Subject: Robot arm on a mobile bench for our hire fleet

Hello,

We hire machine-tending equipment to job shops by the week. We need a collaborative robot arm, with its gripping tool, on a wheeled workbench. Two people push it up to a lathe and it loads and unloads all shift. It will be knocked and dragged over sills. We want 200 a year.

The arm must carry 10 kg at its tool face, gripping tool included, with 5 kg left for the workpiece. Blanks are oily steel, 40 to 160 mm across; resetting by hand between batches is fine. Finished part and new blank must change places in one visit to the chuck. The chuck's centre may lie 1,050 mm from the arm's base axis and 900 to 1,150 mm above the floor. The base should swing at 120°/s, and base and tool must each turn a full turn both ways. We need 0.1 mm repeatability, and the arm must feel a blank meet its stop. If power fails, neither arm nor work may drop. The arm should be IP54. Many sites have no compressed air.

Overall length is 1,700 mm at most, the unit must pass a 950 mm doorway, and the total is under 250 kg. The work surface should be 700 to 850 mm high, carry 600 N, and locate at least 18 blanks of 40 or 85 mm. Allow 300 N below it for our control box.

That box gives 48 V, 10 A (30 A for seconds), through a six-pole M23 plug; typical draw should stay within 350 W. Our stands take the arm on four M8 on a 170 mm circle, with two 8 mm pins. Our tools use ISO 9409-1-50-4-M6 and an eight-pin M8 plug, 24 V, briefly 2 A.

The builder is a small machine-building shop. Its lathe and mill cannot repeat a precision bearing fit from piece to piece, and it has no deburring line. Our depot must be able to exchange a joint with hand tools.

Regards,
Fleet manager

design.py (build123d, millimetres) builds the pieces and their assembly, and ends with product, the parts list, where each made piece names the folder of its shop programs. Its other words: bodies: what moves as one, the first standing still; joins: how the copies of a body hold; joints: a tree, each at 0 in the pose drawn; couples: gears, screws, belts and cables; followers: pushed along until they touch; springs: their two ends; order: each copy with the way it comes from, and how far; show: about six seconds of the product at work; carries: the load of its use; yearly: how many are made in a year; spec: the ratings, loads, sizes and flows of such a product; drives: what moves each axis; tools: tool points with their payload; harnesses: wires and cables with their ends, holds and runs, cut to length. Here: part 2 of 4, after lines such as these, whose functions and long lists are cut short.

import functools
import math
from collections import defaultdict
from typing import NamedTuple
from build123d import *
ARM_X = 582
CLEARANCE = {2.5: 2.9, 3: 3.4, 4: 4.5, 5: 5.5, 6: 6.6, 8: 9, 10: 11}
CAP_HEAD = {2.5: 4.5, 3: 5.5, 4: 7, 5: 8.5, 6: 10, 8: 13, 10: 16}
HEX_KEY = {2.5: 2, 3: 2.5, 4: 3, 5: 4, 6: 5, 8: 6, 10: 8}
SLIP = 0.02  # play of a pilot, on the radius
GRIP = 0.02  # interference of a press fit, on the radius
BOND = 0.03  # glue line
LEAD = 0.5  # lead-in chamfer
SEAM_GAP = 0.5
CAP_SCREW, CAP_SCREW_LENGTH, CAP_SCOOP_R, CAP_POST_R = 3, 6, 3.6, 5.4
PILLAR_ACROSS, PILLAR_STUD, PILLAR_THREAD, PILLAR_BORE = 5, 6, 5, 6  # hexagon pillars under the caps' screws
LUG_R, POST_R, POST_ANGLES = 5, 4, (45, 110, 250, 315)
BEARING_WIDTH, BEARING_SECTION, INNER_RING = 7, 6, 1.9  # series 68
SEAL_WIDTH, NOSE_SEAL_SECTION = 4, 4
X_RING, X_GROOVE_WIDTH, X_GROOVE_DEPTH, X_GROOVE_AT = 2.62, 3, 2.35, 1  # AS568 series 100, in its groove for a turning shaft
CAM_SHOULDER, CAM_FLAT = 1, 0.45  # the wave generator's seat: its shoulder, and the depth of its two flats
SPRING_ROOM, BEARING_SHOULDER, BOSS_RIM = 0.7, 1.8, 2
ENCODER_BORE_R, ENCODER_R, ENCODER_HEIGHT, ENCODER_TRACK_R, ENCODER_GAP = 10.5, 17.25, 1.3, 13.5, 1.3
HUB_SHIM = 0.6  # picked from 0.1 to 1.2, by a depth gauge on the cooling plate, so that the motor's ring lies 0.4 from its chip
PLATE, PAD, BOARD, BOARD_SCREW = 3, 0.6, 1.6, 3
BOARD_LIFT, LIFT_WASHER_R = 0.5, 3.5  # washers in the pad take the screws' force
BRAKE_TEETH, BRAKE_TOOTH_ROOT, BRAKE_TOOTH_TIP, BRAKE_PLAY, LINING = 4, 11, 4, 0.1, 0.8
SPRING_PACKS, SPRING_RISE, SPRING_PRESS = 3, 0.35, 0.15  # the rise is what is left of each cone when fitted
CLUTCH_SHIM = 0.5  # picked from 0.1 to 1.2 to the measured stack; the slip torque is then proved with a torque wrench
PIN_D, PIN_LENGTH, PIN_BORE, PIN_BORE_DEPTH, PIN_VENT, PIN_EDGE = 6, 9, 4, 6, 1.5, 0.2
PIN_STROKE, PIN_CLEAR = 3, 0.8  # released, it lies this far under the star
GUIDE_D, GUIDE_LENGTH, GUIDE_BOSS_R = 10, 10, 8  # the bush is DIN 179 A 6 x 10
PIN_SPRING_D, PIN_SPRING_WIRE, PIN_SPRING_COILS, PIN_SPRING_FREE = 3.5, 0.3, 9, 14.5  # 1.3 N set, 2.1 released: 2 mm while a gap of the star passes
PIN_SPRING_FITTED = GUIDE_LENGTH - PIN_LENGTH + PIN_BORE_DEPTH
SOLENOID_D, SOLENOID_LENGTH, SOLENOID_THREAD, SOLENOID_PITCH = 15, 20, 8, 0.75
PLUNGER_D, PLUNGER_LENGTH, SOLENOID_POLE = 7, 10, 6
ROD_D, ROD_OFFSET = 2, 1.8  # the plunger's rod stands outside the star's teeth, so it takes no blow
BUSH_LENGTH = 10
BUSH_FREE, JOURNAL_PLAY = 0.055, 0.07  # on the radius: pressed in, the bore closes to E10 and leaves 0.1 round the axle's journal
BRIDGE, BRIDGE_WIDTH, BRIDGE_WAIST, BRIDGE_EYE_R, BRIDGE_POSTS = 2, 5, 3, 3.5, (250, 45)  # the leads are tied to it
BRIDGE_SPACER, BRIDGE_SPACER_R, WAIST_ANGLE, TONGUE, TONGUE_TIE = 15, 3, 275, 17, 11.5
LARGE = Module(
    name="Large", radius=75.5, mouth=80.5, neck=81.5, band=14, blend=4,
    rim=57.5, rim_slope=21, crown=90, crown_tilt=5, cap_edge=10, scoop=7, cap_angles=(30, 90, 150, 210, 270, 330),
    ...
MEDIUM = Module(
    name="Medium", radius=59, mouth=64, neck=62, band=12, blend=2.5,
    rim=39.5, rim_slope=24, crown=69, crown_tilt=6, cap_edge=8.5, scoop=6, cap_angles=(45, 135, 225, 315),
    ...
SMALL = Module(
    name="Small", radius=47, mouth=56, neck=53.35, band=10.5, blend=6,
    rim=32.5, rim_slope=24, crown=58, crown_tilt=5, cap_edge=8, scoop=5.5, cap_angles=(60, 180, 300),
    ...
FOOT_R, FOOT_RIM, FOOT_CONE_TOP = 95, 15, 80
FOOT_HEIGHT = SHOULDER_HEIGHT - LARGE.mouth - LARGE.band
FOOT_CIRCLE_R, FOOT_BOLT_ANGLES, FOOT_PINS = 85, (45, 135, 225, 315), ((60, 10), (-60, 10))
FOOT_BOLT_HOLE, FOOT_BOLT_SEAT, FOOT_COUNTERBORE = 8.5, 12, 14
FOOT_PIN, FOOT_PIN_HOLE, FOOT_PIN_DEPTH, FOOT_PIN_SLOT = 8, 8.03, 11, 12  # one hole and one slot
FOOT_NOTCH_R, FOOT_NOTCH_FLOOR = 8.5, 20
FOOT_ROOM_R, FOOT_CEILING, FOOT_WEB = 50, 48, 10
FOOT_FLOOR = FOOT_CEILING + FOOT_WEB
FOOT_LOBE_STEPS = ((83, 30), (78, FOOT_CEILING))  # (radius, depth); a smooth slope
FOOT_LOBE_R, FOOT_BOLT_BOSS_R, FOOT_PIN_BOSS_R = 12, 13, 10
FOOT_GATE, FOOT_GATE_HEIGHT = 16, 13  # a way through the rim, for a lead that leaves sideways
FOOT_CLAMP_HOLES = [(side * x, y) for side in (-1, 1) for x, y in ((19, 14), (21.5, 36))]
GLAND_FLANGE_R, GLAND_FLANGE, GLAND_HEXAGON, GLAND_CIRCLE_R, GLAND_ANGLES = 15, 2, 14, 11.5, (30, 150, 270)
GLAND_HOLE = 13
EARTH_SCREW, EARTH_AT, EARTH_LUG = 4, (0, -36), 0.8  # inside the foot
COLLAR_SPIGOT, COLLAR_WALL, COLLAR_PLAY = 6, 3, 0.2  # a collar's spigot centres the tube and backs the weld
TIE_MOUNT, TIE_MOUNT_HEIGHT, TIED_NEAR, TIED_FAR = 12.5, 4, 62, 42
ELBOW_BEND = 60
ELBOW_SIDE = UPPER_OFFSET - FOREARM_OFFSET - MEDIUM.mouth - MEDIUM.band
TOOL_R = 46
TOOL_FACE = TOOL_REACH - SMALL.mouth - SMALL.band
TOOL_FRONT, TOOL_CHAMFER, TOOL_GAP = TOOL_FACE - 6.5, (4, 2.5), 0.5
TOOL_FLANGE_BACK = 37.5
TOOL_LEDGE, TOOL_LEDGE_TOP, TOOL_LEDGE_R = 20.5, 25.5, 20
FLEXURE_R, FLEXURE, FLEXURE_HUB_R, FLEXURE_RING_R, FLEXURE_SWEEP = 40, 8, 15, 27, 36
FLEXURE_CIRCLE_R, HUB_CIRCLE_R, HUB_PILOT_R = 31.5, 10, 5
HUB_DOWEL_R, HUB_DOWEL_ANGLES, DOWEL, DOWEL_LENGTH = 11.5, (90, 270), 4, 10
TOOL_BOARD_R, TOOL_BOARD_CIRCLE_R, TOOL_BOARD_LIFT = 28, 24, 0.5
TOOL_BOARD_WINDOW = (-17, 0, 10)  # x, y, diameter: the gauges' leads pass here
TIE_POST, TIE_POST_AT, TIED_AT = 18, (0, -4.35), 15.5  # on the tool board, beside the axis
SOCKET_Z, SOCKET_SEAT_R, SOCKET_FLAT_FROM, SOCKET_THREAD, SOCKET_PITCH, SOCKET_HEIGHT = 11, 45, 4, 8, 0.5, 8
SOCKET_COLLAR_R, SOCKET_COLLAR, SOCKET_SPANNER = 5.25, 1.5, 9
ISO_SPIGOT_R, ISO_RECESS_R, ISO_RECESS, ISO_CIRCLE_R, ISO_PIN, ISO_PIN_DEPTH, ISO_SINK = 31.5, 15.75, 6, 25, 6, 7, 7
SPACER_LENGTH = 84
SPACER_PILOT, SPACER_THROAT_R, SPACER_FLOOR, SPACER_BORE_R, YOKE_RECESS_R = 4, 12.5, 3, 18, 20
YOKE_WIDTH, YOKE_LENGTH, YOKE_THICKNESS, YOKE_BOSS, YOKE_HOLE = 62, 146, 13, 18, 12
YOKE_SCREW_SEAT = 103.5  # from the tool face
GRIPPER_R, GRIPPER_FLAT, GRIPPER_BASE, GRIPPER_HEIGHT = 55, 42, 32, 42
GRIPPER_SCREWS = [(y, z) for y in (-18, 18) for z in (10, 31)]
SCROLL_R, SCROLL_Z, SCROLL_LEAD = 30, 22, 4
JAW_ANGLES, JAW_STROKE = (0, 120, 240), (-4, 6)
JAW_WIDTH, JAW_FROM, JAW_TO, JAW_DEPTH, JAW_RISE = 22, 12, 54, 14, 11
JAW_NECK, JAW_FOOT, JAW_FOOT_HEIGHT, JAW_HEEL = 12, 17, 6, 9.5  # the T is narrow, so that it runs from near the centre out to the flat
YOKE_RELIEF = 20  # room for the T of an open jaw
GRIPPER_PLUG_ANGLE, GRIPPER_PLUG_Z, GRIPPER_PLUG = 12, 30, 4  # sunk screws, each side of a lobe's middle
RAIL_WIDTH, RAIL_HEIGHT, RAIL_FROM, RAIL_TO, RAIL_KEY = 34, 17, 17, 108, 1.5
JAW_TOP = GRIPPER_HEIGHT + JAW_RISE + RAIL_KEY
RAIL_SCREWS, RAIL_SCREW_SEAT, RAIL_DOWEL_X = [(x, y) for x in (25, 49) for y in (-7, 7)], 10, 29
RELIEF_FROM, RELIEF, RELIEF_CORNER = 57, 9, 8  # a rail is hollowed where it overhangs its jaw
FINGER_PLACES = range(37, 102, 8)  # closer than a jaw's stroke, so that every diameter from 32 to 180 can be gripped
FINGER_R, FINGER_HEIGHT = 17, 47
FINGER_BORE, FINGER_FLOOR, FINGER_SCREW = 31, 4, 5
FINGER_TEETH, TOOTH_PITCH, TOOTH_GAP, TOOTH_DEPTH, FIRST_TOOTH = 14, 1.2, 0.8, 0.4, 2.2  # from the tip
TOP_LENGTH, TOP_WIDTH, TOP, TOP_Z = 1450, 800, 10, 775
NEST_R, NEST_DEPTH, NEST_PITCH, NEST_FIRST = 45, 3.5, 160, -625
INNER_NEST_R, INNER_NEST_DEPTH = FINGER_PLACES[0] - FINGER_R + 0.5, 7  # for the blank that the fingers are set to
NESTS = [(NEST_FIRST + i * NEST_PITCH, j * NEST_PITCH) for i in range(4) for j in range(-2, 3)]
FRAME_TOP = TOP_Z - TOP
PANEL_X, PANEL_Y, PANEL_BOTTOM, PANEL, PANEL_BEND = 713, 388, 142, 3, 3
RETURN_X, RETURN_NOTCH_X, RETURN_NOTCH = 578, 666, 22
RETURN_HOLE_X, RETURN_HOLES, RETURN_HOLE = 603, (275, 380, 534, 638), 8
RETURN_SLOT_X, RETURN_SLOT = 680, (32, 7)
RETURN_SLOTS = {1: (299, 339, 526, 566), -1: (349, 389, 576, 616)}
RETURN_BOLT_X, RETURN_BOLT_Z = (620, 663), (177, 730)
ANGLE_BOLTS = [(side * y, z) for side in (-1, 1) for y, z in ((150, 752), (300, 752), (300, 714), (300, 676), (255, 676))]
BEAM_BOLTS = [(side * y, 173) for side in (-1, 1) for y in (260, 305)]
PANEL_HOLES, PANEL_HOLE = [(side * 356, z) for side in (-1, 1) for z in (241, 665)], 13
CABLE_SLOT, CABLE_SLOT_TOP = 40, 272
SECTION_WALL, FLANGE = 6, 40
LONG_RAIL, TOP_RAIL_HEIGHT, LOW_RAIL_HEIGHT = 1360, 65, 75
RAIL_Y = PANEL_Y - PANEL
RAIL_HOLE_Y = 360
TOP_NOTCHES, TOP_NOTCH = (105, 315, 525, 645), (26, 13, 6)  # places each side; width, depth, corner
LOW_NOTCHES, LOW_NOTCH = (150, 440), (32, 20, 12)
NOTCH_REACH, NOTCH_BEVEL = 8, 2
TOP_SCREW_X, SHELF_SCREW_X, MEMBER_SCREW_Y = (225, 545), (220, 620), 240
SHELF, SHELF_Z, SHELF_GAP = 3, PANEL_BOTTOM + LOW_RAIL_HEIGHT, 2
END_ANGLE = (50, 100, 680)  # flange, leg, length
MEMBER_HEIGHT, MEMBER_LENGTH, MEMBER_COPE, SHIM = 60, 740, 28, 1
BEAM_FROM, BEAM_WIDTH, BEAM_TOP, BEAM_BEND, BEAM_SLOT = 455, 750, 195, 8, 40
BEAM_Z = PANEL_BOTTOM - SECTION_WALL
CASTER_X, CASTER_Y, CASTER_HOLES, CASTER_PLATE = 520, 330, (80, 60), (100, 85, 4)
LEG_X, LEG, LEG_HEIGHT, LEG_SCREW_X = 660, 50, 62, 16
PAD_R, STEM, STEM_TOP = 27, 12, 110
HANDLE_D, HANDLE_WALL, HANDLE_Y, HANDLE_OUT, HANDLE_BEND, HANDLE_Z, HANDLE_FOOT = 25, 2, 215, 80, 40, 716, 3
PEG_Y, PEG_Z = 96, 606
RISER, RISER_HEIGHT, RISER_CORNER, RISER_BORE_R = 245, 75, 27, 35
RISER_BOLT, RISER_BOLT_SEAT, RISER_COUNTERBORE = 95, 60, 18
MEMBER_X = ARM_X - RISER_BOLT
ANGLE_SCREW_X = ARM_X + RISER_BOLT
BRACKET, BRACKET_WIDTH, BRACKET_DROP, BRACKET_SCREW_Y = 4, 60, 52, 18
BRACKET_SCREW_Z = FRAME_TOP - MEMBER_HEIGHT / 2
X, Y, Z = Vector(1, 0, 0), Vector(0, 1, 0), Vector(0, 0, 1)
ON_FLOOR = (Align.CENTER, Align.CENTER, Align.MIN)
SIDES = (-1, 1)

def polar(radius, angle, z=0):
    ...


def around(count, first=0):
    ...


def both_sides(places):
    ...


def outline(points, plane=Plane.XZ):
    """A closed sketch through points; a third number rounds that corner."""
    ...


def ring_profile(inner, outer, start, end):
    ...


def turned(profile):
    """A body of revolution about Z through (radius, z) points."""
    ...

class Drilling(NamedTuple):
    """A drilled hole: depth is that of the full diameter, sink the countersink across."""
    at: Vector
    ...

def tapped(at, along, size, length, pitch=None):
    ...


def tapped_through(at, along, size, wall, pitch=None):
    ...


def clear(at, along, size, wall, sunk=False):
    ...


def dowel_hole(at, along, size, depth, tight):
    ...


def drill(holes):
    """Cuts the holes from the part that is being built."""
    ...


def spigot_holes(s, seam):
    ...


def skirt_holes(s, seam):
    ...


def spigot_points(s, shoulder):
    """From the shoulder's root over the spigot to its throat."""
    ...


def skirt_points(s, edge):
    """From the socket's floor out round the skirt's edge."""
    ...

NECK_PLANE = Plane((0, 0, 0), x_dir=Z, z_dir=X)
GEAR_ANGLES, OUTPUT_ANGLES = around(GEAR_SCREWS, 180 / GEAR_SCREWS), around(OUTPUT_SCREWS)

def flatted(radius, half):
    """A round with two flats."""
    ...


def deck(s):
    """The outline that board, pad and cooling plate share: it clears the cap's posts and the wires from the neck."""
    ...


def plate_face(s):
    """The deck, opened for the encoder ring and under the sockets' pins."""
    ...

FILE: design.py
def solenoid_opening(s):
    """In pad and board. Where it comes near a cap's post it runs out into the notch there."""
    with BuildSketch() as sketch, Locations((-s.solenoid_r, 0)):
        Circle(SOLENOID_D / 2 + 0.5)
        if 180 in s.cap_angles:
            Rectangle(s.radius, 2 * CAP_POST_R + 1.2, align=(Align.MAX, Align.CENTER))
    return sketch.sketch


def make_thermal_pad(s):
    """The board squeezes it down to the washers."""
    with BuildPart() as pad:
        extrude(plate_face(s), PAD)
        extrude(solenoid_opening(s), PAD, dir=Z, mode=Mode.SUBTRACT)
        with Locations([polar(s.post_circle_r, angle) for angle in POST_ANGLES]):
            Hole(LIFT_WASHER_R + 0.1)
    return pad.part


def make_drive_board(s):
    with BuildPart() as board:
        extrude(deck(s), BOARD)
        Hole(min(s.axle_r + 1.5, ENCODER_BORE_R))
        extrude(solenoid_opening(s), BOARD, dir=Z, mode=Mode.SUBTRACT)
    return board.part


def bar(start, end, width):
    with BuildSketch() as sketch:
        SlotCenterPoint((start + end) / 2, end, width)
    return sketch.sketch


def bridge_waist(s):
    """From the side of the axle's sockets to the joint's axis."""
    return polar(0.6 * s.plug_r, WAIST_ANGLE), Vector()


def bridge_tongue(s):
    """From the second post toward the neck, beside the motor's plug."""
    post = polar(s.post_circle_r, BRIDGE_POSTS[1])
    return post, post + (Vector(s.board_flat, s.motor_plug / 2 + 6) - post).normalized() * TONGUE


def make_lead_bridge(s):
    """The axle's lead is tied along its waist, which holds it clear of the turning hub, and the neck's lead along its tongue."""
    posts, (knee, centre), (_, tip) = [polar(s.post_circle_r, angle) for angle in BRIDGE_POSTS], bridge_waist(s), bridge_tongue(s)
    with BuildPart() as bridge:
        with BuildSketch():
            for start, end in ((posts[0], knee), (posts[1] * 0.3, posts[1])):
                add(bar(start, end, BRIDGE_WIDTH))
            for start, end in ((knee, centre), (centre, posts[1]), (posts[1], tip)):
                add(bar(start, end, BRIDGE_WAIST))
            with Locations(tip):
                Circle(BRIDGE_WAIST / 2 + 0.6)
            with Locations(posts):
                Circle(BRIDGE_EYE_R)
                Circle(CLEARANCE[BOARD_SCREW] / 2, mode=Mode.SUBTRACT)
        extrude(amount=BRIDGE)
    return bridge.part


# ================================================================ Bought units inside a joint
def roller_race(s, offset):
    """The crossed rollers of the gear's output bearing, as a ridge."""
    r, middle, half = s.spline_r + offset, (s.ring_front + s.gear_back - 3) / 2, s.screw - 1
    return [(r, middle - half), (r + half, middle), (r, middle + half)]


def make_flexspline(s):
    """The hat-shaped flexspline with the main bearing's outer ring."""
    brim, cup_r = s.gear_back - 2.5, s.flexspline_r - 0.1
    with BuildPart() as flexspline:
        revolve(outline([(s.spline_r + 0.05, s.ring_front), (s.gear_r - SLIP, s.ring_front), (s.gear_r - SLIP, s.gear_back),
                         (s.spline_r, s.gear_back), (s.spline_r, brim + 0.8), (cup_r - 0.6, brim + 0.8), (cup_r - 0.6, s.gear_front + 1),
                         (cup_r, s.gear_front + 1), (cup_r, brim), (s.spline_r + 0.05, brim), *roller_race(s, 0.05)[::-1]]), Axis.Z)
        drill([clear(polar(s.gear_circle_r, angle, s.ring_front), Z, s.screw, s.ring_length) for angle in GEAR_ANGLES])
    return flexspline.part


def circular_spline_holes(s):
    return [tapped(polar(s.output_circle_r, angle, s.gear_front), Z, s.screw, s.output_length - s.disc + 2) for angle in OUTPUT_ANGLES]


def make_circular_spline(s):
    """The circular spline with the main bearing's inner ring."""
    r, back = s.spline_r - SLIP, s.gear_back - 3
    with BuildPart() as spline:
        revolve(outline([(s.flexspline_r, s.gear_front), (r - LEAD, s.gear_front), (r, s.gear_front + LEAD), *roller_race(s, -SLIP), (r, back),
                         (s.flexspline_r + 1.5, back), (s.flexspline_r + 1.5, s.cam_back + 1), (s.flexspline_r, s.cam_back + 1)]), Axis.Z)
        drill(circular_spline_holes(s))
    return spline.part


def jacking_holes(s):
    return [tapped_through((0, side * 0.68 * s.flexspline_r, s.gear_front + 1), Z, s.screw, s.cam_width) for side in SIDES]


def make_wave_generator(s):
    """Ordered with a bore that has two flats, and with two threads to pull it off by."""
    front, r = s.gear_front + 1, s.flexspline_r - 0.75
    with BuildPart() as cam:
        revolve(outline(ring_profile(0, r, front, s.cam_back)), Axis.Z)
        extrude(Plane.XY.offset(front) * flatted(s.cam_r, s.cam_r - CAM_FLAT + SLIP), s.cam_width, dir=Z, mode=Mode.SUBTRACT)
        drill(jacking_holes(s))
    return cam.part


def make_stator(s):
    coil_in, coil_out, r = s.stator_bore_r + 1.5, s.stator_r - 2.5, s.stator_r - BOND
    return turned([(coil_in, s.stator_front, 2), (coil_out, s.stator_front, 2), (coil_out, s.stack_front), (r, s.stack_front),
                   (r, s.stack_back - 0.3), (r - 0.3, s.stack_back), (coil_out, s.stack_back), (coil_out, s.stator_back, 1), (coil_in, s.stator_back, 2),
                   (coil_in, s.stack_back), (s.stator_bore_r, s.stack_back), (s.stator_bore_r, s.stack_front), (coil_in, s.stack_front)])


def eased_ring(inner, outer, height, edge=0.3):
    return turned([(inner, edge), (inner + edge, 0), (outer - edge, 0), (outer, edge),
                   (outer, height - edge), (outer - edge, height), (inner + edge, height), (inner, height - edge)])


def make_rotor(s):
    return eased_ring(s.rotor_seat_r + BOND, s.stator_bore_r - 0.5, s.stack_back - s.stack_front)


def ball_race(r):
    """Where the two rings of a bearing part; the balls go with the outer one."""
    return [(r, 0), (r, BEARING_WIDTH / 2 - 1), (r - 0.8, BEARING_WIDTH / 2 - 0.7), (r - 0.8, BEARING_WIDTH / 2 + 0.7), (r, BEARING_WIDTH / 2 + 1), (r, BEARING_WIDTH)]


def make_inner_ring(s):
    r = s.shaft_r
    return turned([(r + 0.3, BEARING_WIDTH), (r, BEARING_WIDTH - 0.3), (r, 0.3), (r + 0.3, 0), *ball_race(r + INNER_RING)])


def make_outer_ring(s):
    r = s.seat_r
    return turned([(r - 0.3, BEARING_WIDTH), (r, BEARING_WIDTH - 0.3), (r, 0.3), (r - 0.3, 0), *ball_race(s.shaft_r + INNER_RING + 0.02)])


def make_wave_spring(s):
    """Drawn as the ring of room that it takes when fitted."""
    return eased_ring(s.seat_r - 2.5, s.seat_r - 0.3, SPRING_ROOM, 0.2)


def lip_seal(lip_r, outer):
    heel = lip_r + 0.4 * (outer - lip_r)
    return turned([(heel, 0), (outer, 0), (outer, SEAL_WIDTH - 0.3), (outer - 0.3, SEAL_WIDTH), (heel, SEAL_WIDTH), (lip_r, 2.4), (lip_r, 1.6)])


def make_output_seal(s):
    """An X-ring, drawn at the diameter that its groove holds it to."""
    lobe = X_RING / 5
    with BuildPart() as seal:
        with BuildSketch(Plane.XZ), Locations((s.land_r + X_GROOVE_DEPTH / 2, 0)):
            RectangleRounded(X_RING, X_RING, lobe)
            with PolarLocations(X_RING / 2 + lobe, 4):
                Circle(1.5 * lobe, mode=Mode.SUBTRACT)
        revolve(axis=Axis.Z)
    return seal.part


def make_nose_seal(s):
    return lip_seal(s.nose_r, s.nose_seal_r)


def make_shaft_seal(s):
    return lip_seal(s.shaft_r, s.shaft_seal_r)


def make_tail_bush(s):
    """Drawn as it is before it is pressed in."""
    return eased_ring(s.axle_r + BUSH_FREE, s.bush_r + GRIP, BUSH_LENGTH, 0.2)


def make_disc_spring(s):
    """Drawn nearly as flat as it is fitted, with the last one's rim a little into the plate that it presses on."""
    inner, outer, thickness = s.spring.bore / 2, s.spring.outer / 2, s.spring.thickness
    cone = [(inner, 0), (inner + 0.5, 0), (outer - 0.5, SPRING_RISE), (outer, SPRING_RISE)]
    return turned(cone + [(r, z + thickness) for r, z in reversed(cone)])


def make_circlip(s):
    clip, r = s.circlip, s.circlip.groove_d / 2
    with BuildPart() as ring:
        with BuildSketch():
            with Locations((0, -clip.back / 4)):
                Circle(r + 0.75 * clip.back)
            with Locations([(side * (1 + clip.lug / 2), r + clip.lug / 2 - 0.7) for side in SIDES]):
                Circle(clip.lug / 2 + 0.2)
                Circle(1, mode=Mode.SUBTRACT)
            Circle(r, mode=Mode.SUBTRACT)
            with Locations((0, r)):
                Rectangle(2, 3 * clip.lug, mode=Mode.SUBTRACT)
        extrude(amount=clip.thickness)
    return ring.part


def make_snap_ring(s):
    r = s.snap_ring.groove_d / 2
    with BuildPart() as ring:
        revolve(outline(ring_profile(r, r + s.snap_ring.back, 0, s.snap_ring.thickness)), Axis.Z, 345)
    return ring.part


def make_clutch_shim(s):
    return turned(ring_profile(s.shaft_r + BRAKE_PLAY, s.shim_r, 0, CLUTCH_SHIM))


def make_hub_shim(s):
    return turned(ring_profile(s.bush_r - 0.5, s.shaft_r - 0.05, 0, HUB_SHIM))


def make_encoder_ring():
    return eased_ring(ENCODER_BORE_R, ENCODER_R, ENCODER_HEIGHT, 0.1)


def make_pin_guide():
    return eased_ring(PIN_D / 2, GUIDE_D / 2, GUIDE_LENGTH)


def make_pin_spring():
    return turned(ring_profile(PIN_SPRING_D / 2 - PIN_SPRING_WIRE, PIN_SPRING_D / 2, 0, PIN_SPRING_FITTED))


def make_brake_solenoid():
    """The case, which is screwed into the cooling plate."""
    bore_r, room_r, ceiling = ROD_D / 2 + 0.05, PLUNGER_D / 2 + 0.05, SOLENOID_POLE + PLUNGER_LENGTH + PIN_STROKE
    return turned([(0, ceiling), (room_r, ceiling), (room_r, SOLENOID_POLE), (bore_r, SOLENOID_POLE), (bore_r, -PLATE), (SOLENOID_THREAD / 2, -PLATE),
                   (SOLENOID_THREAD / 2, 0), (SOLENOID_D / 2, 0), (SOLENOID_D / 2, SOLENOID_LENGTH, 1), (0, SOLENOID_LENGTH)])


def make_brake_plunger(s):
    """Drawn on its pole, as it is under power, with its rod on the brake's pin."""
    tip, back = s.guide_top - s.plate_z - PLATE, SOLENOID_POLE + PLUNGER_LENGTH
    return turned([(0, tip), (ROD_D / 2, tip, 0.3), (ROD_D / 2, SOLENOID_POLE), (PLUNGER_D / 2, SOLENOID_POLE), (PLUNGER_D / 2, back), (0, back)])


# ================================================================ Foot, tubes and elbow
def foot_profile():
    return [(0, FOOT_CEILING), (FOOT_ROOM_R, FOOT_CEILING), (FOOT_ROOM_R, 0), (FOOT_R - LEAD, 0), (FOOT_R, LEAD), (FOOT_R, FOOT_RIM),
            (LARGE.radius, FOOT_CONE_TOP, 20), (LARGE.radius, FOOT_HEIGHT), *spigot_points(LARGE, FOOT_HEIGHT), (LARGE.throat_r, FOOT_FLOOR, 3), (0, FOOT_FLOOR)]


def foot_lobes(reach):
    """The underside's pocket at one step: it reaches out between the bosses of the bolts and pins."""
    with BuildSketch() as sketch:
        Circle(reach)
        with Locations([polar(FOOT_CIRCLE_R + FOOT_BOLT_BOSS_R * math.sqrt(2), angle) for angle in FOOT_BOLT_ANGLES]):
            RectangleRounded(4 * FOOT_BOLT_BOSS_R, 4 * FOOT_BOLT_BOSS_R, FOOT_BOLT_BOSS_R, mode=Mode.SUBTRACT)
        with Locations([(1.5 * x, y) for x, y in FOOT_PINS]):
            SlotCenterToCenter(FOOT_PINS[0][0], 2 * FOOT_PIN_BOSS_R, mode=Mode.SUBTRACT)
        offset(amount=-FOOT_LOBE_R)
        offset(amount=FOOT_LOBE_R)
    return sketch.sketch


def foot_notch(angle):
    """The vee that lets a key reach a foot bolt."""
    apex, reach = FOOT_CIRCLE_R - FOOT_NOTCH_R * math.sqrt(2), 36
    return outline([(apex, 0, FOOT_NOTCH_R), (apex + reach, -reach), (apex + reach, reach)], Plane((0, 0, FOOT_NOTCH_FLOOR), polar(1, angle), Z))


def foot_holes():
    return [*(Drilling(polar(FOOT_CIRCLE_R, angle), Z, FOOT_BOLT_HOLE, FOOT_BOLT_SEAT + 1, FOOT_BOLT_HOLE + 2 * LEAD) for angle in FOOT_BOLT_ANGLES),
            Drilling(Vector(FOOT_PINS[0]), Z, FOOT_PIN_HOLE, FOOT_PIN_DEPTH, FOOT_PIN + 1, reamed=True),
            Drilling(Z * FOOT_CEILING, Z, GLAND_HOLE, FOOT_WEB + 0.5),
            *(tapped(polar(GLAND_CIRCLE_R, angle, FOOT_CEILING), Z, 3, 5) for angle in GLAND_ANGLES),
            *(tapped((x, y, FOOT_CEILING), Z, 3, 5) for x, y in FOOT_CLAMP_HOLES),
            tapped((*EARTH_AT, FOOT_FLOOR), -Z, EARTH_SCREW, 6.3),
            *spigot_holes(LARGE, Plane.XY.offset(FOOT_HEIGHT))]


def make_foot():
    with BuildPart() as foot:
        revolve(outline(foot_profile()), Axis.Z)
        for reach, depth in FOOT_LOBE_STEPS:
            extrude(foot_lobes(reach), depth, dir=Z, mode=Mode.SUBTRACT)
        for angle in FOOT_BOLT_ANGLES:
            extrude(foot_notch(angle), FOOT_HEIGHT, dir=Z, mode=Mode.SUBTRACT)
        with Locations([polar(FOOT_CIRCLE_R, angle, FOOT_BOLT_SEAT) for angle in FOOT_BOLT_ANGLES]):
            Cylinder(FOOT_COUNTERBORE / 2, FOOT_NOTCH_FLOOR, align=ON_FLOOR, mode=Mode.SUBTRACT)
        with BuildSketch(), Locations(FOOT_PINS[1]):
            SlotOverall(FOOT_PIN_SLOT, FOOT_PIN_HOLE)
        extrude(amount=FOOT_PIN_DEPTH, mode=Mode.SUBTRACT)
        with Locations((0, FOOT_R)):
            Box(FOOT_GATE, FOOT_R, FOOT_GATE_HEIGHT, align=ON_FLOOR, mode=Mode.SUBTRACT)
        drill(foot_holes())
    return foot.part


def collar_flare(tube, s):
    """The two rounded corners between which a collar narrows to its tube."""
    if s is tube.wide:
        return [(s.radius, s.band + 4, 3), (tube.radius, s.band + 4 + s.radius - tube.radius, 14)]
    return [(s.radius, s.band + 2.5, 2), (tube.radius, s.band + 8, 6)]


def collar_length(tube, s):
    return collar_flare(tube, s)[1][1] + 7


def collar_profile(tube, s):
    """A seam's skirt, its flare, and the spigot that goes into the tube."""
    weld, spigot_r, bore_r = collar_length(tube, s), tube.bore_r - COLLAR_PLAY, min(s.throat_r, tube.bore_r - COLLAR_WALL)
    end, flare = weld + COLLAR_SPIGOT, collar_flare(tube, s)
    funnel = [(bore_r, flare[1][1] + 1), (s.throat_r, flare[1][1] + 1 + bore_r - s.throat_r)] if s is tube.wide else []
    return [*funnel, (s.throat_r, s.socket), *skirt_points(s, 0), (s.skirt_r, s.band - SEAM_GAP), (s.radius, s.band - SEAM_GAP), *flare,
            (tube.radius, weld), (spigot_r, weld), (spigot_r, end - LEAD), (spigot_r - LEAD, end), (bore_r + LEAD, end), (bore_r, end - LEAD)]


def make_collar(tube, s):
    with BuildPart() as collar:
        revolve(outline(collar_profile(tube, s)), Axis.Z)
        drill(skirt_holes(s, Plane.XY))
    return collar.part


def tube_ends(tube):
    return collar_length(tube, tube.wide), tube.length - collar_length(tube, tube.narrow)


def make_tube(tube):
    return turned(ring_profile(tube.bore_r, tube.radius, *tube_ends(tube)))


def make_tie_mount(bore_r):
    """The tie passes under its bridge; the flat base and its foam pad are drawn as one, curved to the tube's bore."""
    with BuildPart() as mount:
        with BuildSketch():
            with Locations((bore_r, 0)):
                Rectangle(2 * TIE_MOUNT_HEIGHT, TIE_MOUNT)
            Circle(bore_r - BOND, mode=Mode.INTERSECT)
        extrude(amount=TIE_MOUNT / 2, both=True)
        with Locations((bore_r - TIE_MOUNT_HEIGHT + 1.7, 0)):
            Box(1.4, TIE_MOUNT, 3.2, mode=Mode.SUBTRACT)
    return mount.part


ELBOW_SEAMS = ((Plane.XY, ELBOW_SIDE), (NECK_PLANE, MEDIUM.neck))


def elbow_bend(radius):
    """A quarter turn from the elbow's axis, Z, into the forearm's, X."""
    with BuildPart() as bend:
        with BuildSketch(Plane.XY.offset(ELBOW_BEND)):
            Circle(radius)
        revolve(axis=Axis((ELBOW_BEND, 0, ELBOW_BEND), -Y), revolution_arc=90)
    return bend.part


def elbow_room(beyond=1):
    """The cored passage; it narrows to the throat behind each spigot."""
    with BuildPart() as room:
        add(elbow_bend(MEDIUM.inner_r))
        for plane, shoulder in ELBOW_SEAMS:
            split(bisect_by=plane.offset(shoulder - MEDIUM.wall - 2.5), keep=Keep.BOTTOM)
        for plane, shoulder in ELBOW_SEAMS:
            with Locations(plane.offset(shoulder - 3 * MEDIUM.wall)):
                Cylinder(MEDIUM.throat_r, 3 * MEDIUM.wall + MEDIUM.spigot + beyond, align=ON_FLOOR, rotation=(0, 0, 90))
    return room.part


def elbow_holes():
    return [hole for plane, shoulder in ELBOW_SEAMS for hole in spigot_holes(MEDIUM, plane.offset(shoulder))]


def make_elbow():
    with BuildPart() as elbow:
        add(elbow_bend(MEDIUM.radius))
        for plane, shoulder in ELBOW_SEAMS:
            add(plane.location * turned([(0, ELBOW_BEND), (MEDIUM.radius, ELBOW_BEND), (MEDIUM.radius, shoulder),
                                         *spigot_points(MEDIUM, shoulder)[:-1], (0, shoulder + MEDIUM.spigot)]))
        add(elbow_room(), mode=Mode.SUBTRACT)
        drill(elbow_holes())
    return elbow.part


ARM_LEAD_D = 9
FERRITE_BORE = 10  # it slips over the lead, and its shrink tube holds it there


def make_ferrite():
    return eased_ring(FERRITE_BORE / 2, 11, 28, 1.5)


def make_gland():
    """Its flange seals on the foot, and a spring inside it takes the lead's screen."""
    body_r, spigot_r = GLAND_HEXAGON / 2 - 0.5, GLAND_HOLE / 2 - 0.1
    with BuildPart() as gland:
        revolve(outline([(0, -FOOT_WEB), (spigot_r, -FOOT_WEB), (spigot_r, 0), (GLAND_FLANGE_R, 0), (GLAND_FLANGE_R, GLAND_FLANGE),
                         (body_r, GLAND_FLANGE), (body_r, 19, 1.5), (0, 19)]), Axis.Z)
        extrude(hexagon(GLAND_HEXAGON, GLAND_FLANGE), 4)
        extrude(hexagon(GLAND_HEXAGON, 9), 7)
        Hole(ARM_LEAD_D / 2)
        drill([clear(polar(GLAND_CIRCLE_R, -angle, GLAND_FLANGE), -Z, 3, GLAND_FLANGE) for angle in GLAND_ANGLES])
    return gland.part


# ================================================================ Tool unit
FLEXURE_TOP = TOOL_LEDGE_TOP + FLEXURE
FLEXURE_ANGLES, HUB_ANGLES, TOOL_BOARD_ANGLES, ISO_ANGLES = around(8, 22.5), around(6), around(4, 45), around(4, 45)


def tool_body_profile():
    spigot = [(r, -z) for r, z in reversed(spigot_points(SMALL, 0))]
    return [(TOOL_LEDGE_R, TOOL_LEDGE), (SMALL.throat_r, TOOL_LEDGE), *spigot, (TOOL_R, 0), (TOOL_R, TOOL_FRONT - TOOL_CHAMFER[1]), (TOOL_R - TOOL_CHAMFER[0], TOOL_FRONT),
            (FLEXURE_R + 0.3, TOOL_FRONT), (FLEXURE_R, TOOL_FRONT - 0.3), (FLEXURE_R, TOOL_LEDGE_TOP),
            (FLEXURE_RING_R + 0.5, TOOL_LEDGE_TOP), (FLEXURE_RING_R + 0.5, TOOL_LEDGE_TOP - 1), (TOOL_LEDGE_R, TOOL_LEDGE_TOP - 1)]


def tool_body_holes():
    return [*(clear(polar(FLEXURE_CIRCLE_R, angle, TOOL_LEDGE_TOP), -Z, 3, TOOL_LEDGE_TOP - TOOL_LEDGE) for angle in FLEXURE_ANGLES),
            *(tapped_through(polar(TOOL_BOARD_CIRCLE_R, angle, TOOL_LEDGE_TOP - 1), -Z, 2.5, TOOL_LEDGE_TOP - 1 - TOOL_LEDGE) for angle in TOOL_BOARD_ANGLES),
            tapped_through((SOCKET_SEAT_R, 0, SOCKET_Z), -X, SOCKET_THREAD, SOCKET_SEAT_R - SMALL.throat_r, SOCKET_PITCH),
            *spigot_holes(SMALL, Plane((0, 0, 0), X, -Z))]


def make_tool_body():
    with BuildPart() as body:
        revolve(outline(tool_body_profile()), Axis.Z)
        extrude(outline([(SOCKET_SEAT_R, TOOL_FRONT), (SOCKET_SEAT_R, SOCKET_FLAT_FROM), (SOCKET_SEAT_R + SOCKET_FLAT_FROM, 0),
                         (SOCKET_SEAT_R + SOCKET_FLAT_FROM, TOOL_FRONT)]), TOOL_R / 2, both=True, mode=Mode.SUBTRACT)
        drill(tool_body_holes())
    return body.part


def flexure_profile():
    r = FLEXURE_R - SLIP
    return [(HUB_PILOT_R, 0), (r - LEAD, 0), (r, LEAD), (r, FLEXURE), (HUB_PILOT_R + LEAD, FLEXURE), (HUB_PILOT_R, FLEXURE - LEAD)]


def flexure_windows():
    with BuildSketch() as sketch:
        for angle in around(4, 45):
            with BuildLine(mode=Mode.PRIVATE):
                path = CenterArc((0, 0), (FLEXURE_HUB_R + FLEXURE_RING_R) / 2, angle - FLEXURE_SWEEP / 2, FLEXURE_SWEEP)
            SlotArc(path, FLEXURE_RING_R - FLEXURE_HUB_R)
    return sketch.sketch


def flexure_holes():
    return [*(tapped_through(polar(FLEXURE_CIRCLE_R, angle), Z, 3, FLEXURE) for angle in FLEXURE_ANGLES),
            *(clear(polar(HUB_CIRCLE_R, angle), Z, 4, FLEXURE) for angle in HUB_ANGLES),
            *(dowel_hole(polar(HUB_DOWEL_R, angle, FLEXURE), -Z, DOWEL, FLEXURE + 1, tight=False) for angle in HUB_DOWEL_ANGLES)]


def make_flexure():
    """The force sensor's spring: a hub on four spokes."""
    with BuildPart() as flexure:
        revolve(outline(flexure_profile()), Axis.Z)
        extrude(flexure_windows(), FLEXURE, dir=Z, mode=Mode.SUBTRACT)
        drill(flexure_holes())
    return flexure.part


GAUGE_FOIL = 0.2


def make_gauge_foil():
    """Eight half bridges of strain gauges on one carrier, two to a spoke."""
    with BuildPart() as foil:
        with BuildSketch():
            Circle(FLEXURE_HUB_R - 0.1)
            with PolarLocations(FLEXURE_RING_R / 2, 4):
                Rectangle(FLEXURE_RING_R - 2, 6)
            Circle(HUB_CIRCLE_R + 3.8, mode=Mode.SUBTRACT)
        extrude(amount=GAUGE_FOIL)
    return foil.part

def tool_flange_profile():
    """It floats in the mouth of the tool body, on the force sensor alone."""
    r, pilot_r = FLEXURE_R - TOOL_GAP, HUB_PILOT_R - SLIP
    return [(0, FLEXURE_TOP - 3), (pilot_r - LEAD, FLEXURE_TOP - 3), (pilot_r, FLEXURE_TOP - 3 + LEAD), (pilot_r, FLEXURE_TOP),
            (FLEXURE_HUB_R, FLEXURE_TOP), (FLEXURE_HUB_R, TOOL_FLANGE_BACK), (r - LEAD, TOOL_FLANGE_BACK), (r, TOOL_FLANGE_BACK + LEAD), (r, TOOL_FRONT),
            (ISO_SPIGOT_R, TOOL_FRONT), (ISO_SPIGOT_R, TOOL_FACE - LEAD), (ISO_SPIGOT_R - LEAD, TOOL_FACE), (ISO_RECESS_R + LEAD, TOOL_FACE),
            (ISO_RECESS_R, TOOL_FACE - LEAD), (ISO_RECESS_R, TOOL_FACE - ISO_RECESS), (0, TOOL_FACE - ISO_RECESS)]


def tool_flange_holes():
    return [*(tapped(polar(ISO_CIRCLE_R, angle, TOOL_FACE), -Z, 6, 8)._replace(sink=ISO_SINK) for angle in ISO_ANGLES),
            Drilling(Vector(ISO_CIRCLE_R, 0, TOOL_FACE), -Z, ISO_PIN, ISO_PIN_DEPTH, ISO_PIN + 0.6, reamed=True),
            *(tapped(polar(HUB_CIRCLE_R, angle, FLEXURE_TOP), Z, 4, 7) for angle in HUB_ANGLES),
            *(dowel_hole(polar(HUB_DOWEL_R, angle, FLEXURE_TOP), Z, DOWEL, DOWEL_LENGTH / 2 + 1, tight=True) for angle in HUB_DOWEL_ANGLES)]


def make_tool_flange():
    with BuildPart() as flange:
        revolve(outline(tool_flange_profile()), Axis.Z)
        drill(tool_flange_holes())
    return flange.part


SENSOR_SEAL = 6  # foam, squeezed by a third against both the tool flange and the body's bore


def make_sensor_seal():
    return turned(ring_profile(FLEXURE_R - 4.5, FLEXURE_R + 2, 0, SENSOR_SEAL))


def make_tool_board():
    with BuildPart() as board:
        with BuildSketch():
            Circle(TOOL_BOARD_R)
            with Locations([polar(TOOL_BOARD_CIRCLE_R, angle) for angle in TOOL_BOARD_ANGLES]):
                Circle(CLEARANCE[2.5] / 2, mode=Mode.SUBTRACT)
            with Locations(TIE_POST_AT):
                Circle(CLEARANCE[BOARD_SCREW] / 2, mode=Mode.SUBTRACT)
            with Locations(TOOL_BOARD_WINDOW[:2]):
                Circle(TOOL_BOARD_WINDOW[2] / 2, mode=Mode.SUBTRACT)
        extrude(amount=BOARD)
    return board.part


TIE_POST_HOLE = tapped((0, 0, 0), Z, BOARD_SCREW, PILLAR_THREAD)


def make_tie_post():
    """The lead from wrist 3 is tied to it, right behind its plugs."""
    with BuildPart() as post:
        extrude(hexagon(PILLAR_ACROSS), TIE_POST)
        drill([TIE_POST_HOLE])
    return post.part


def make_tool_socket():
    """M8, eight poles; Z points out of the wall."""
    with BuildPart() as socket:
        revolve(outline([(0, -10), (SOCKET_THREAD / 2, -10), (SOCKET_THREAD / 2, SOCKET_HEIGHT), (0, SOCKET_HEIGHT)]), Axis.Z)
        extrude(flatted(SOCKET_COLLAR_R, SOCKET_SPANNER / 2), SOCKET_COLLAR)
    return socket.part


# ================================================================ Double gripper: Z runs outward from the tool face
def spacer_profile():
    def end(bore_r, r):
        return [(bore_r, -SPACER_PILOT), (r - LEAD, -SPACER_PILOT), (r, LEAD - SPACER_PILOT), (r, 0), (ISO_SPIGOT_R - LEAD, 0), (ISO_SPIGOT_R, LEAD)]

    return [*end(SPACER_THROAT_R, ISO_RECESS_R - SLIP), *((r, SPACER_LENGTH - z) for r, z in reversed(end(SPACER_BORE_R, YOKE_RECESS_R - SLIP))),
            (SPACER_BORE_R, SPACER_FLOOR), (SPACER_THROAT_R, SPACER_FLOOR)]


def spacer_holes():
    ends = ((0, Z), (SPACER_LENGTH, -Z))
    return [*(clear(polar(ISO_CIRCLE_R, angle, z), way, 6, SPACER_LENGTH / 2) for z, way in ends for angle in ISO_ANGLES),
            *(Drilling(Vector(ISO_CIRCLE_R, 0, z), way, ISO_PIN + 0.2, ISO_PIN_DEPTH + 0.2, ISO_PIN + 0.8) for z, way in ends)]


def make_gripper_spacer():
    with BuildPart() as spacer:
        revolve(outline(spacer_profile()), Axis.Z)
        drill(spacer_holes())
    return spacer.part


YOKE_HEIGHT = YOKE_BOSS + YOKE_THICKNESS
YOKE_BOSS_LENGTH = 2 * GRIPPER_BASE - 0.4
YOKE_GRIPPER_SEAT = YOKE_HEIGHT - 6.5
YOKE_GRIPPER_SCREWS = [(across, side * (GRIPPER_BASE + z)) for side in SIDES for across, z in GRIPPER_SCREWS]
YOKE_RELIEF_FROM, YOKE_RELIEF_DEPTH = GRIPPER_BASE + GRIPPER_HEIGHT - JAW_DEPTH + JAW_FOOT_HEIGHT / 2, JAW_STROKE[1] + 0.5
M6_COUNTERBORE = 11


def yoke_pin_hole():
    return [Drilling(Vector(ISO_CIRCLE_R, 0, 0), Z, ISO_PIN + 0.03, ISO_PIN_DEPTH, ISO_PIN + 0.6, reamed=True)]


def make_gripper_yoke():
    """Both grippers are screwed to its back, above and below the boss."""
    with BuildPart() as yoke:
        Box(YOKE_WIDTH, YOKE_BOSS_LENGTH, YOKE_BOSS, align=ON_FLOOR)
        with BuildSketch(Plane.XY.offset(YOKE_BOSS)):
            RectangleRounded(YOKE_WIDTH, YOKE_LENGTH, 4)
        extrude(amount=YOKE_THICKNESS)
        for side in SIDES:
            extrude(Plane.XY.offset(YOKE_BOSS) * bar(Y * side * YOKE_RELIEF_FROM, Y * side * YOKE_LENGTH, YOKE_RELIEF), YOKE_RELIEF_DEPTH, dir=Z, mode=Mode.SUBTRACT)
        Hole(YOKE_HOLE / 2)
        Cylinder(YOKE_RECESS_R, YOKE_BOSS, align=ON_FLOOR, mode=Mode.SUBTRACT)
        Cone(YOKE_RECESS_R + LEAD, YOKE_RECESS_R, LEAD, align=ON_FLOOR, mode=Mode.SUBTRACT)
        with Locations([polar(ISO_CIRCLE_R, angle, YOKE_HEIGHT) for angle in ISO_ANGLES]):
            CounterBoreHole(CLEARANCE[6] / 2, M6_COUNTERBORE / 2, SPACER_LENGTH + YOKE_HEIGHT - YOKE_SCREW_SEAT)
        with Locations([(x, y, YOKE_HEIGHT) for x, y in YOKE_GRIPPER_SCREWS]):
            CounterBoreHole(CLEARANCE[6] / 2, M6_COUNTERBORE / 2, YOKE_HEIGHT - YOKE_GRIPPER_SEAT)
        drill(yoke_pin_hole())
    return yoke.part


def jaw_section(play, start):
    """The T of a base jaw, across its travel."""
    neck, foot, low = JAW_NECK / 2 + play, JAW_FOOT / 2 + play, GRIPPER_HEIGHT - JAW_DEPTH - play
    half = [(foot, low), (foot, low + JAW_FOOT_HEIGHT + 2 * play), (neck, low + JAW_FOOT_HEIGHT + 2 * play), (neck, GRIPPER_HEIGHT + 0.5)]
    return outline(half + [(-y, z) for y, z in reversed(half)], Plane.YZ.offset(start))


def gripper_holes():
    return [tapped((GRIPPER_FLAT, y, z), -X, 6, 11) for y, z in GRIPPER_SCREWS]


def sunk_screw_head(size):
    """The room round and in a cap screw's head that lies just under a face; Z points out."""
    with BuildPart() as room:
        Cylinder(CAP_HEAD[size] / 2 + 0.5, 1.5 * size)
        Cylinder(CAP_HEAD[size] / 2, size, align=(Align.CENTER, Align.CENTER, Align.MAX), mode=Mode.SUBTRACT)
        Cylinder(CAP_HEAD[size] / 2, 2)
        extrude(hexagon(HEX_KEY[size]), -0.75 * size)
    return room.part


def make_gripper_body():
    plug_angles = [angle + 60 + side * GRIPPER_PLUG_ANGLE for angle in JAW_ANGLES for side in SIDES]
    with BuildPart() as body:
        with BuildSketch():
            Circle(GRIPPER_R)
            RegularPolygon(GRIPPER_FLAT, 3, major_radius=False, rotation=60, mode=Mode.INTERSECT)
        extrude(amount=GRIPPER_HEIGHT)
        chamfer(body.edges().filter_by(GeomType.CIRCLE), 3)
        for angle in JAW_ANGLES:
            extrude(jaw_section(0.04, 0).rotate(Axis.Z, angle), GRIPPER_R, dir=polar(1, angle), mode=Mode.SUBTRACT)
        revolve(outline(ring_profile(0, SCROLL_R + 0.05, SCROLL_Z - 0.05, GRIPPER_HEIGHT - JAW_DEPTH)), Axis.Z, mode=Mode.SUBTRACT)
        add([Plane(polar(GRIPPER_R, angle, GRIPPER_PLUG_Z), Z, polar(1, angle)).location * sunk_screw_head(GRIPPER_PLUG) for angle in plug_angles], mode=Mode.SUBTRACT)
        drill(gripper_holes())
    return body.part


def make_gripper_scroll():
    """The output of the gripper's gear motor; its spiral, which moves all three jaws, is not drawn."""
    return turned(ring_profile(0, SCROLL_R, SCROLL_Z, GRIPPER_HEIGHT - JAW_DEPTH - 0.05))


def base_jaw_holes():
    return [tapped((x, y, JAW_TOP), -Z, 4, 8.6) for x, y in RAIL_SCREWS]


def make_base_jaw():
    with BuildPart() as jaw:
        extrude(jaw_section(0, JAW_HEEL), GRIPPER_FLAT - JAW_HEEL, dir=X)
        with Locations(((JAW_FROM + JAW_TO) / 2, 0, GRIPPER_HEIGHT + 0.5)):
            Box(JAW_TO - JAW_FROM, JAW_WIDTH, JAW_TOP - GRIPPER_HEIGHT - 0.5, align=ON_FLOOR)
        drill([*base_jaw_holes(), dowel_hole((RAIL_DOWEL_X, 0, JAW_TOP), -Z, DOWEL, DOWEL_LENGTH / 2 + 0.5, tight=False)])
    return jaw.part


RAIL_SLOT, M4_COUNTERBORE = JAW_WIDTH + 0.1, 8
FINGER_HOLES = [tapped_through((x, 0, RAIL_HEIGHT), -Z, FINGER_SCREW, RAIL_HEIGHT - RAIL_KEY) for x in FINGER_PLACES]
RAIL_DOWEL_HOLE = dowel_hole((RAIL_DOWEL_X, 0, RAIL_KEY), Z, DOWEL, DOWEL_LENGTH / 2 + 1, tight=True)


def make_jaw_rail():
    """It straddles the base jaw, on a dowel; the finger goes in the thread that suits the blank."""
    with BuildPart() as rail:
        with Locations(((RAIL_FROM + RAIL_TO) / 2, 0)):
            Box(RAIL_TO - RAIL_FROM, RAIL_WIDTH, RAIL_HEIGHT, align=ON_FLOOR)
            fillet(rail.edges().filter_by(Axis.Z), 2)
            Box(RAIL_TO - RAIL_FROM, RAIL_SLOT, RAIL_KEY, align=ON_FLOOR, mode=Mode.SUBTRACT)
        with BuildSketch(), Locations((RAIL_TO, 0)):
            RectangleRounded(2 * (RAIL_TO - RELIEF_FROM), RAIL_SLOT, RELIEF_CORNER)
        extrude(amount=RELIEF, mode=Mode.SUBTRACT)
        with Locations([(x, y, RAIL_HEIGHT) for x, y in RAIL_SCREWS]):
            CounterBoreHole(CLEARANCE[4] / 2, M4_COUNTERBORE / 2, RAIL_HEIGHT - RAIL_SCREW_SEAT)
        drill([*FINGER_HOLES, RAIL_DOWEL_HOLE])
    return rail.part


FINGER_PROFILE = [(0, 0), (FINGER_R - LEAD, 0), (FINGER_R, LEAD), (FINGER_R, FINGER_HEIGHT - 1), (FINGER_R - LEAD, FINGER_HEIGHT),
                  (FINGER_BORE / 2, FINGER_HEIGHT), (FINGER_BORE / 2, FINGER_FLOOR, 1), (0, FINGER_FLOOR)]
FINGER_HOLE = clear((0, 0, FINGER_FLOOR), -Z, FINGER_SCREW, FINGER_FLOOR, sunk=True)
FINGER_GROOVES = [FINGER_HEIGHT - FIRST_TOOTH - k * TOOTH_PITCH for k in range(FINGER_TEETH)]


def make_finger():
    """A hardened cup, serrated toward its tip; its countersunk screw centres it on the rail."""
    with BuildPart() as finger:
        revolve(outline(FINGER_PROFILE), Axis.Z)
        with Locations([Z * z for z in FINGER_GROOVES]):
            add(turned(ring_profile(FINGER_R - TOOTH_DEPTH, FINGER_R + 1, 0, TOOTH_GAP)), mode=Mode.SUBTRACT)
        drill([FINGER_HOLE])
    return finger.part


# ================================================================ Bench: its frame pieces are drawn where they stand
def top_screws():
    return [*((x, side * RAIL_HOLE_Y) for side in SIDES for x in both_sides(TOP_SCREW_X)),
            *((x, side * MEMBER_SCREW_Y) for side in SIDES for x in both_sides((MEMBER_X, ANGLE_SCREW_X)))]


RISER_BOLTS = [(a * RISER_BOLT, b * RISER_BOLT) for a in SIDES for b in SIDES]


def top_holes():
    return [*(clear((x, y, TOP), -Z, 6, TOP, sunk=True) for x, y in top_screws()), *(clear((ARM_X + x, y, TOP), -Z, 10, TOP) for x, y in RISER_BOLTS)]


def make_top():
    with BuildPart() as top:
        with BuildSketch():
            RectangleRounded(TOP_LENGTH, TOP_WIDTH, 4)
        extrude(amount=TOP)
        with Locations([(x, y, TOP) for x, y in NESTS]):
            CounterBoreHole(INNER_NEST_R, NEST_R, NEST_DEPTH, INNER_NEST_DEPTH)
        with Locations((ARM_X, 0)):
            Hole(RISER_BORE_R)  # way for the arm's lead
        drill(top_holes())
    return top.part


def riser_face():
    with BuildSketch() as sketch:
        Rectangle(RISER, RISER)
        chamfer(sketch.vertices(), RISER_CORNER)
    return sketch.sketch


def riser_holes():
    return [*(tapped(polar(FOOT_CIRCLE_R, angle, RISER_HEIGHT), -Z, 8, 21) for angle in FOOT_BOLT_ANGLES),
            *(Drilling(Vector(x, y, RISER_HEIGHT), -Z, FOOT_PIN - 0.03, 13, FOOT_PIN + 1, reamed=True) for x, y in FOOT_PINS)]


def make_riser():
    with BuildPart() as riser:
        extrude(riser_face(), RISER_HEIGHT)
        chamfer(riser.edges().group_by(Axis.Z)[-1], 1)
        Hole(RISER_BORE_R)
        with Locations([(x, y, RISER_HEIGHT) for x, y in RISER_BOLTS]):
            CounterBoreHole(CLEARANCE[10] / 2, RISER_COUNTERBORE / 2, RISER_HEIGHT - RISER_BOLT_SEAT)
        drill(riser_holes())
    return riser.part


def panel_face_cuts():
    """Openings in the end panel's face, in (y, z)."""
    with BuildSketch() as sketch:
        with Locations(*ANGLE_BOLTS, *BEAM_BOLTS, *((side * PEG_Y, PEG_Z) for side in SIDES)):
            Circle(CLEARANCE[6] / 2 + 0.2)
        with Locations([(side * HANDLE_Y, HANDLE_Z) for side in SIDES]):
            Circle(CLEARANCE[8] / 2)
        with Locations(PANEL_HOLES):
            Circle(PANEL_HOLE / 2)
        with Locations((0, PANEL_BOTTOM)):
            SlotOverall(2 * (CABLE_SLOT_TOP - PANEL_BOTTOM), CABLE_SLOT, rotation=90)
    return sketch.sketch


def panel_return_cuts(side):
    """Openings in one of its returns, in (x, z)."""
    with BuildSketch() as sketch:
        with Locations([(x, z) for x in RETURN_BOLT_X for z in RETURN_BOLT_Z]):
            Circle(CLEARANCE[6] / 2 + 0.2)
        with Locations([(RETURN_HOLE_X, z) for z in RETURN_HOLES]):
            Circle(RETURN_HOLE / 2)
        with Locations([(RETURN_SLOT_X, z) for z in RETURN_SLOTS[side]]):
            SlotOverall(*RETURN_SLOT)
        with Locations((RETURN_X, PANEL_BOTTOM), (RETURN_X, FRAME_TOP)):
            Rectangle(2 * (RETURN_NOTCH_X - RETURN_X), 2 * RETURN_NOTCH)
    return sketch.sketch


def make_end_panel():
    outer = [(RETURN_X, -PANEL_Y), (PANEL_X, -PANEL_Y, PANEL_BEND + PANEL), (PANEL_X, PANEL_Y, PANEL_BEND + PANEL), (RETURN_X, PANEL_Y)]
    inner = [(RETURN_X, RAIL_Y), (PANEL_X - PANEL, RAIL_Y, PANEL_BEND), (PANEL_X - PANEL, -RAIL_Y, PANEL_BEND), (RETURN_X, -RAIL_Y)]
    with BuildPart() as panel:
        extrude(outline(outer + inner, Plane.XY.offset(PANEL_BOTTOM)), FRAME_TOP - PANEL_BOTTOM, dir=Z)
        extrude(Plane.YZ.offset(PANEL_X) * panel_face_cuts(), PANEL + 1, both=True, mode=Mode.SUBTRACT)
        for side in SIDES:
            extrude(Plane.XZ.offset(-side * PANEL_Y) * panel_return_cuts(side), PANEL + 1, both=True, mode=Mode.SUBTRACT)
    return panel.part


def channel_points(back, bottom, height):
    """A stock channel whose flanges point away from its back, toward the lower coordinate."""
    tip, web, top = back - FLANGE, back - SECTION_WALL, bottom + height
    return [(tip, bottom), (back, bottom), (back, top), (tip, top), (tip, top - SECTION_WALL),
            (web, top - SECTION_WALL), (web, bottom + SECTION_WALL), (tip, bottom + SECTION_WALL)]


def rail_notches(places, notch, top, margin=0):
    width, depth, corner = notch
    with BuildSketch(Plane.XZ.offset(-RAIL_Y)) as sketch:
        with Locations([(x, top) for x in both_sides(places)]):
            RectangleRounded(width + 2 * margin, 2 * (depth + margin), corner + margin)
    return sketch.sketch


def rail_end_holes(z):
    return [tapped_through((x, RAIL_Y, z), -Y, 6, SECTION_WALL) for x in both_sides(RETURN_BOLT_X)]


def top_rail_holes():
    return [*rail_end_holes(RETURN_BOLT_Z[1]),
            *(tapped_through((x, RAIL_HOLE_Y, FRAME_TOP), -Z, 6, SECTION_WALL) for x in both_sides(TOP_SCREW_X)),
            *(clear((side * MEMBER_X, RAIL_HOLE_Y, FRAME_TOP - TOP_RAIL_HEIGHT), Z, 5, SECTION_WALL) for side in SIDES)]


CASTER_BOLT_X = [CASTER_X + side * CASTER_HOLES[0] / 2 for side in SIDES]


def low_rail_holes():
    return [*rail_end_holes(RETURN_BOLT_Z[0]),
            *(tapped_through((x, RAIL_HOLE_Y, SHELF_Z), -Z, 4, SECTION_WALL) for x in both_sides(SHELF_SCREW_X)),
            *(clear((x, RAIL_HOLE_Y, PANEL_BOTTOM), Z, 8, SECTION_WALL) for x in both_sides(CASTER_BOLT_X))]


def long_rail(top, height, places, notch, holes):
    with BuildPart() as rail:
        extrude(outline(channel_points(RAIL_Y, top - height, height), Plane.YZ), LONG_RAIL / 2, both=True)
        extrude(rail_notches(places, notch, top), NOTCH_REACH, dir=-Y, mode=Mode.SUBTRACT)
        extrude(rail_notches(places, notch, top, NOTCH_BEVEL), NOTCH_BEVEL + 1, dir=-Y, taper=45, mode=Mode.SUBTRACT)
        drill(holes)
    return rail.part


def make_top_rail():
    return long_rail(FRAME_TOP, TOP_RAIL_HEIGHT, TOP_NOTCHES, TOP_NOTCH, top_rail_holes())


def make_low_rail():
    return long_rail(SHELF_Z, LOW_RAIL_HEIGHT, LOW_NOTCHES, LOW_NOTCH, low_rail_holes())


def shelf_holes():
    return [clear((x, side * RAIL_HOLE_Y, SHELF), -Z, 4, SHELF, sunk=True) for side in SIDES for x in both_sides(SHELF_SCREW_X)]


def shelf_face():
    with BuildSketch() as sketch:
        RectangleRounded(2 * (PANEL_X - PANEL - SHELF_GAP), 2 * (RAIL_Y - SHELF_GAP), 4)
    return sketch.sketch


def make_shelf():
    with BuildPart() as shelf:
        extrude(shelf_face(), SHELF)
        drill(shelf_holes())
    return shelf.part


MEMBER_SEAT = MEMBER_HEIGHT + SECTION_WALL + SHIM - TOP_RAIL_HEIGHT
COPES = ((FRAME_TOP, SECTION_WALL + 2), (FRAME_TOP - MEMBER_HEIGHT, MEMBER_SEAT))  # face and depth


def cross_member_holes():
    bottom = FRAME_TOP - MEMBER_HEIGHT
    return [*(tapped_through((0, side * MEMBER_SCREW_Y, FRAME_TOP), -Z, 6, SECTION_WALL) for side in SIDES),
            *(clear((0, side * RISER_BOLT, FRAME_TOP), -Z, 10, SECTION_WALL) for side in SIDES),
            *(tapped_through((FLANGE / 2, side * BRACKET_SCREW_Y, BRACKET_SCREW_Z), -X, 6, SECTION_WALL) for side in SIDES),
            *(tapped_through((0, side * RAIL_HOLE_Y, bottom + MEMBER_SEAT), Z, 5, SECTION_WALL - MEMBER_SEAT) for side in SIDES)]


def make_cross_member():
    """Its ends are coped to lie inside the top rails, short of their root radius, on shims that bring it flush."""
    with BuildPart() as member:
        extrude(outline(channel_points(FLANGE / 2, FRAME_TOP - MEMBER_HEIGHT, MEMBER_HEIGHT)), MEMBER_LENGTH / 2, both=True)
        for z, depth in COPES:
            with Locations([(0, side * MEMBER_LENGTH / 2, z) for side in SIDES]):
                Box(2 * FLANGE, 2 * MEMBER_COPE, 2 * depth, mode=Mode.SUBTRACT)
        drill(cross_member_holes())
    return member.part


def end_angle_holes():
    back = PANEL_X - PANEL
    return [*(tapped_through((back, y, z), -X, 6, SECTION_WALL) for y, z in ANGLE_BOLTS),
            *(clear((back, side * HANDLE_Y, HANDLE_Z), -X, 8, SECTION_WALL) for side in SIDES),
            *(tapped_through((ANGLE_SCREW_X, side * MEMBER_SCREW_Y, FRAME_TOP), -Z, 6, SECTION_WALL) for side in SIDES),
            *(clear((ANGLE_SCREW_X, side * RISER_BOLT, FRAME_TOP), -Z, 10, SECTION_WALL) for side in SIDES)]


def make_end_angle():
    """It ties the end panel to the top."""
    flange, leg, length = END_ANGLE
    back, web, under = PANEL_X - PANEL, PANEL_X - PANEL - SECTION_WALL, FRAME_TOP - SECTION_WALL
    with BuildPart() as angle:
        extrude(outline([(back, FRAME_TOP), (back - flange, FRAME_TOP), (back - flange, under), (web, under),
                         (web, FRAME_TOP - leg), (back, FRAME_TOP - leg)]), length / 2, both=True)
        drill(end_angle_holes())
    return angle.part


def caster_beam_cuts():
    with BuildSketch() as sketch:
        with Locations(*((x, y) for y in both_sides((RAIL_HOLE_Y, RAIL_HOLE_Y - CASTER_HOLES[1])) for x in CASTER_BOLT_X),
                       *((LEG_X + way * LEG_SCREW_X, side * CASTER_Y) for side in SIDES for way in SIDES)):
            Circle(CLEARANCE[8] / 2)
        with Locations((PANEL_X - BEAM_SLOT + 100, 0)):
            SlotOverall(200, CABLE_SLOT)
    return sketch.sketch


def caster_beam_holes():
    return [tapped_through((PANEL_X - PANEL, y, z), -X, 6, SECTION_WALL) for y, z in BEAM_BOLTS]


def make_caster_beam():
    """A folded plate under the low rails that carries casters and legs."""
    back = PANEL_X - PANEL
    with BuildPart() as beam:
        extrude(outline([(BEAM_FROM, BEAM_Z), (back, BEAM_Z, BEAM_BEND + SECTION_WALL), (back, BEAM_TOP), (back - SECTION_WALL, BEAM_TOP),
                         (back - SECTION_WALL, PANEL_BOTTOM, BEAM_BEND), (BEAM_FROM, PANEL_BOTTOM)]), BEAM_WIDTH / 2, both=True)
        extrude(caster_beam_cuts(), BEAM_TOP + 1, dir=Z, mode=Mode.SUBTRACT)
        drill(caster_beam_holes())
    return beam.part


LEG_THREAD = 24


def leg_holes():
    return [Drilling(Vector(0, 0, LEG_HEIGHT), -Z, STEM + 1, LEG_HEIGHT - LEG_THREAD), tapped_through((0, 0, 0), Z, STEM, LEG_THREAD),
            *(tapped((side * LEG_SCREW_X, 0, LEG_HEIGHT), -Z, 8, 17) for side in SIDES)]


def make_leg():
    with BuildPart() as leg:
        Box(LEG, LEG, LEG_HEIGHT, align=ON_FLOOR)
        drill(leg_holes())
    return leg.part


def make_handle():
    """Z runs out from the end panel."""
    with BuildPart() as handle:
        with BuildLine(Plane.XZ) as path:
            FilletPolyline((-HANDLE_Y, 0), (-HANDLE_Y, HANDLE_OUT), (HANDLE_Y, HANDLE_OUT), (HANDLE_Y, 0), radius=HANDLE_BEND)
        with BuildSketch(Plane((-HANDLE_Y, 0, 0))):
            Circle(HANDLE_D / 2)
            Circle(HANDLE_D / 2 - HANDLE_WALL, mode=Mode.SUBTRACT)
        sweep(path=path.line)
    return handle.part


HANDLE_PLUG_R = HANDLE_D / 2 - HANDLE_WALL - 0.1
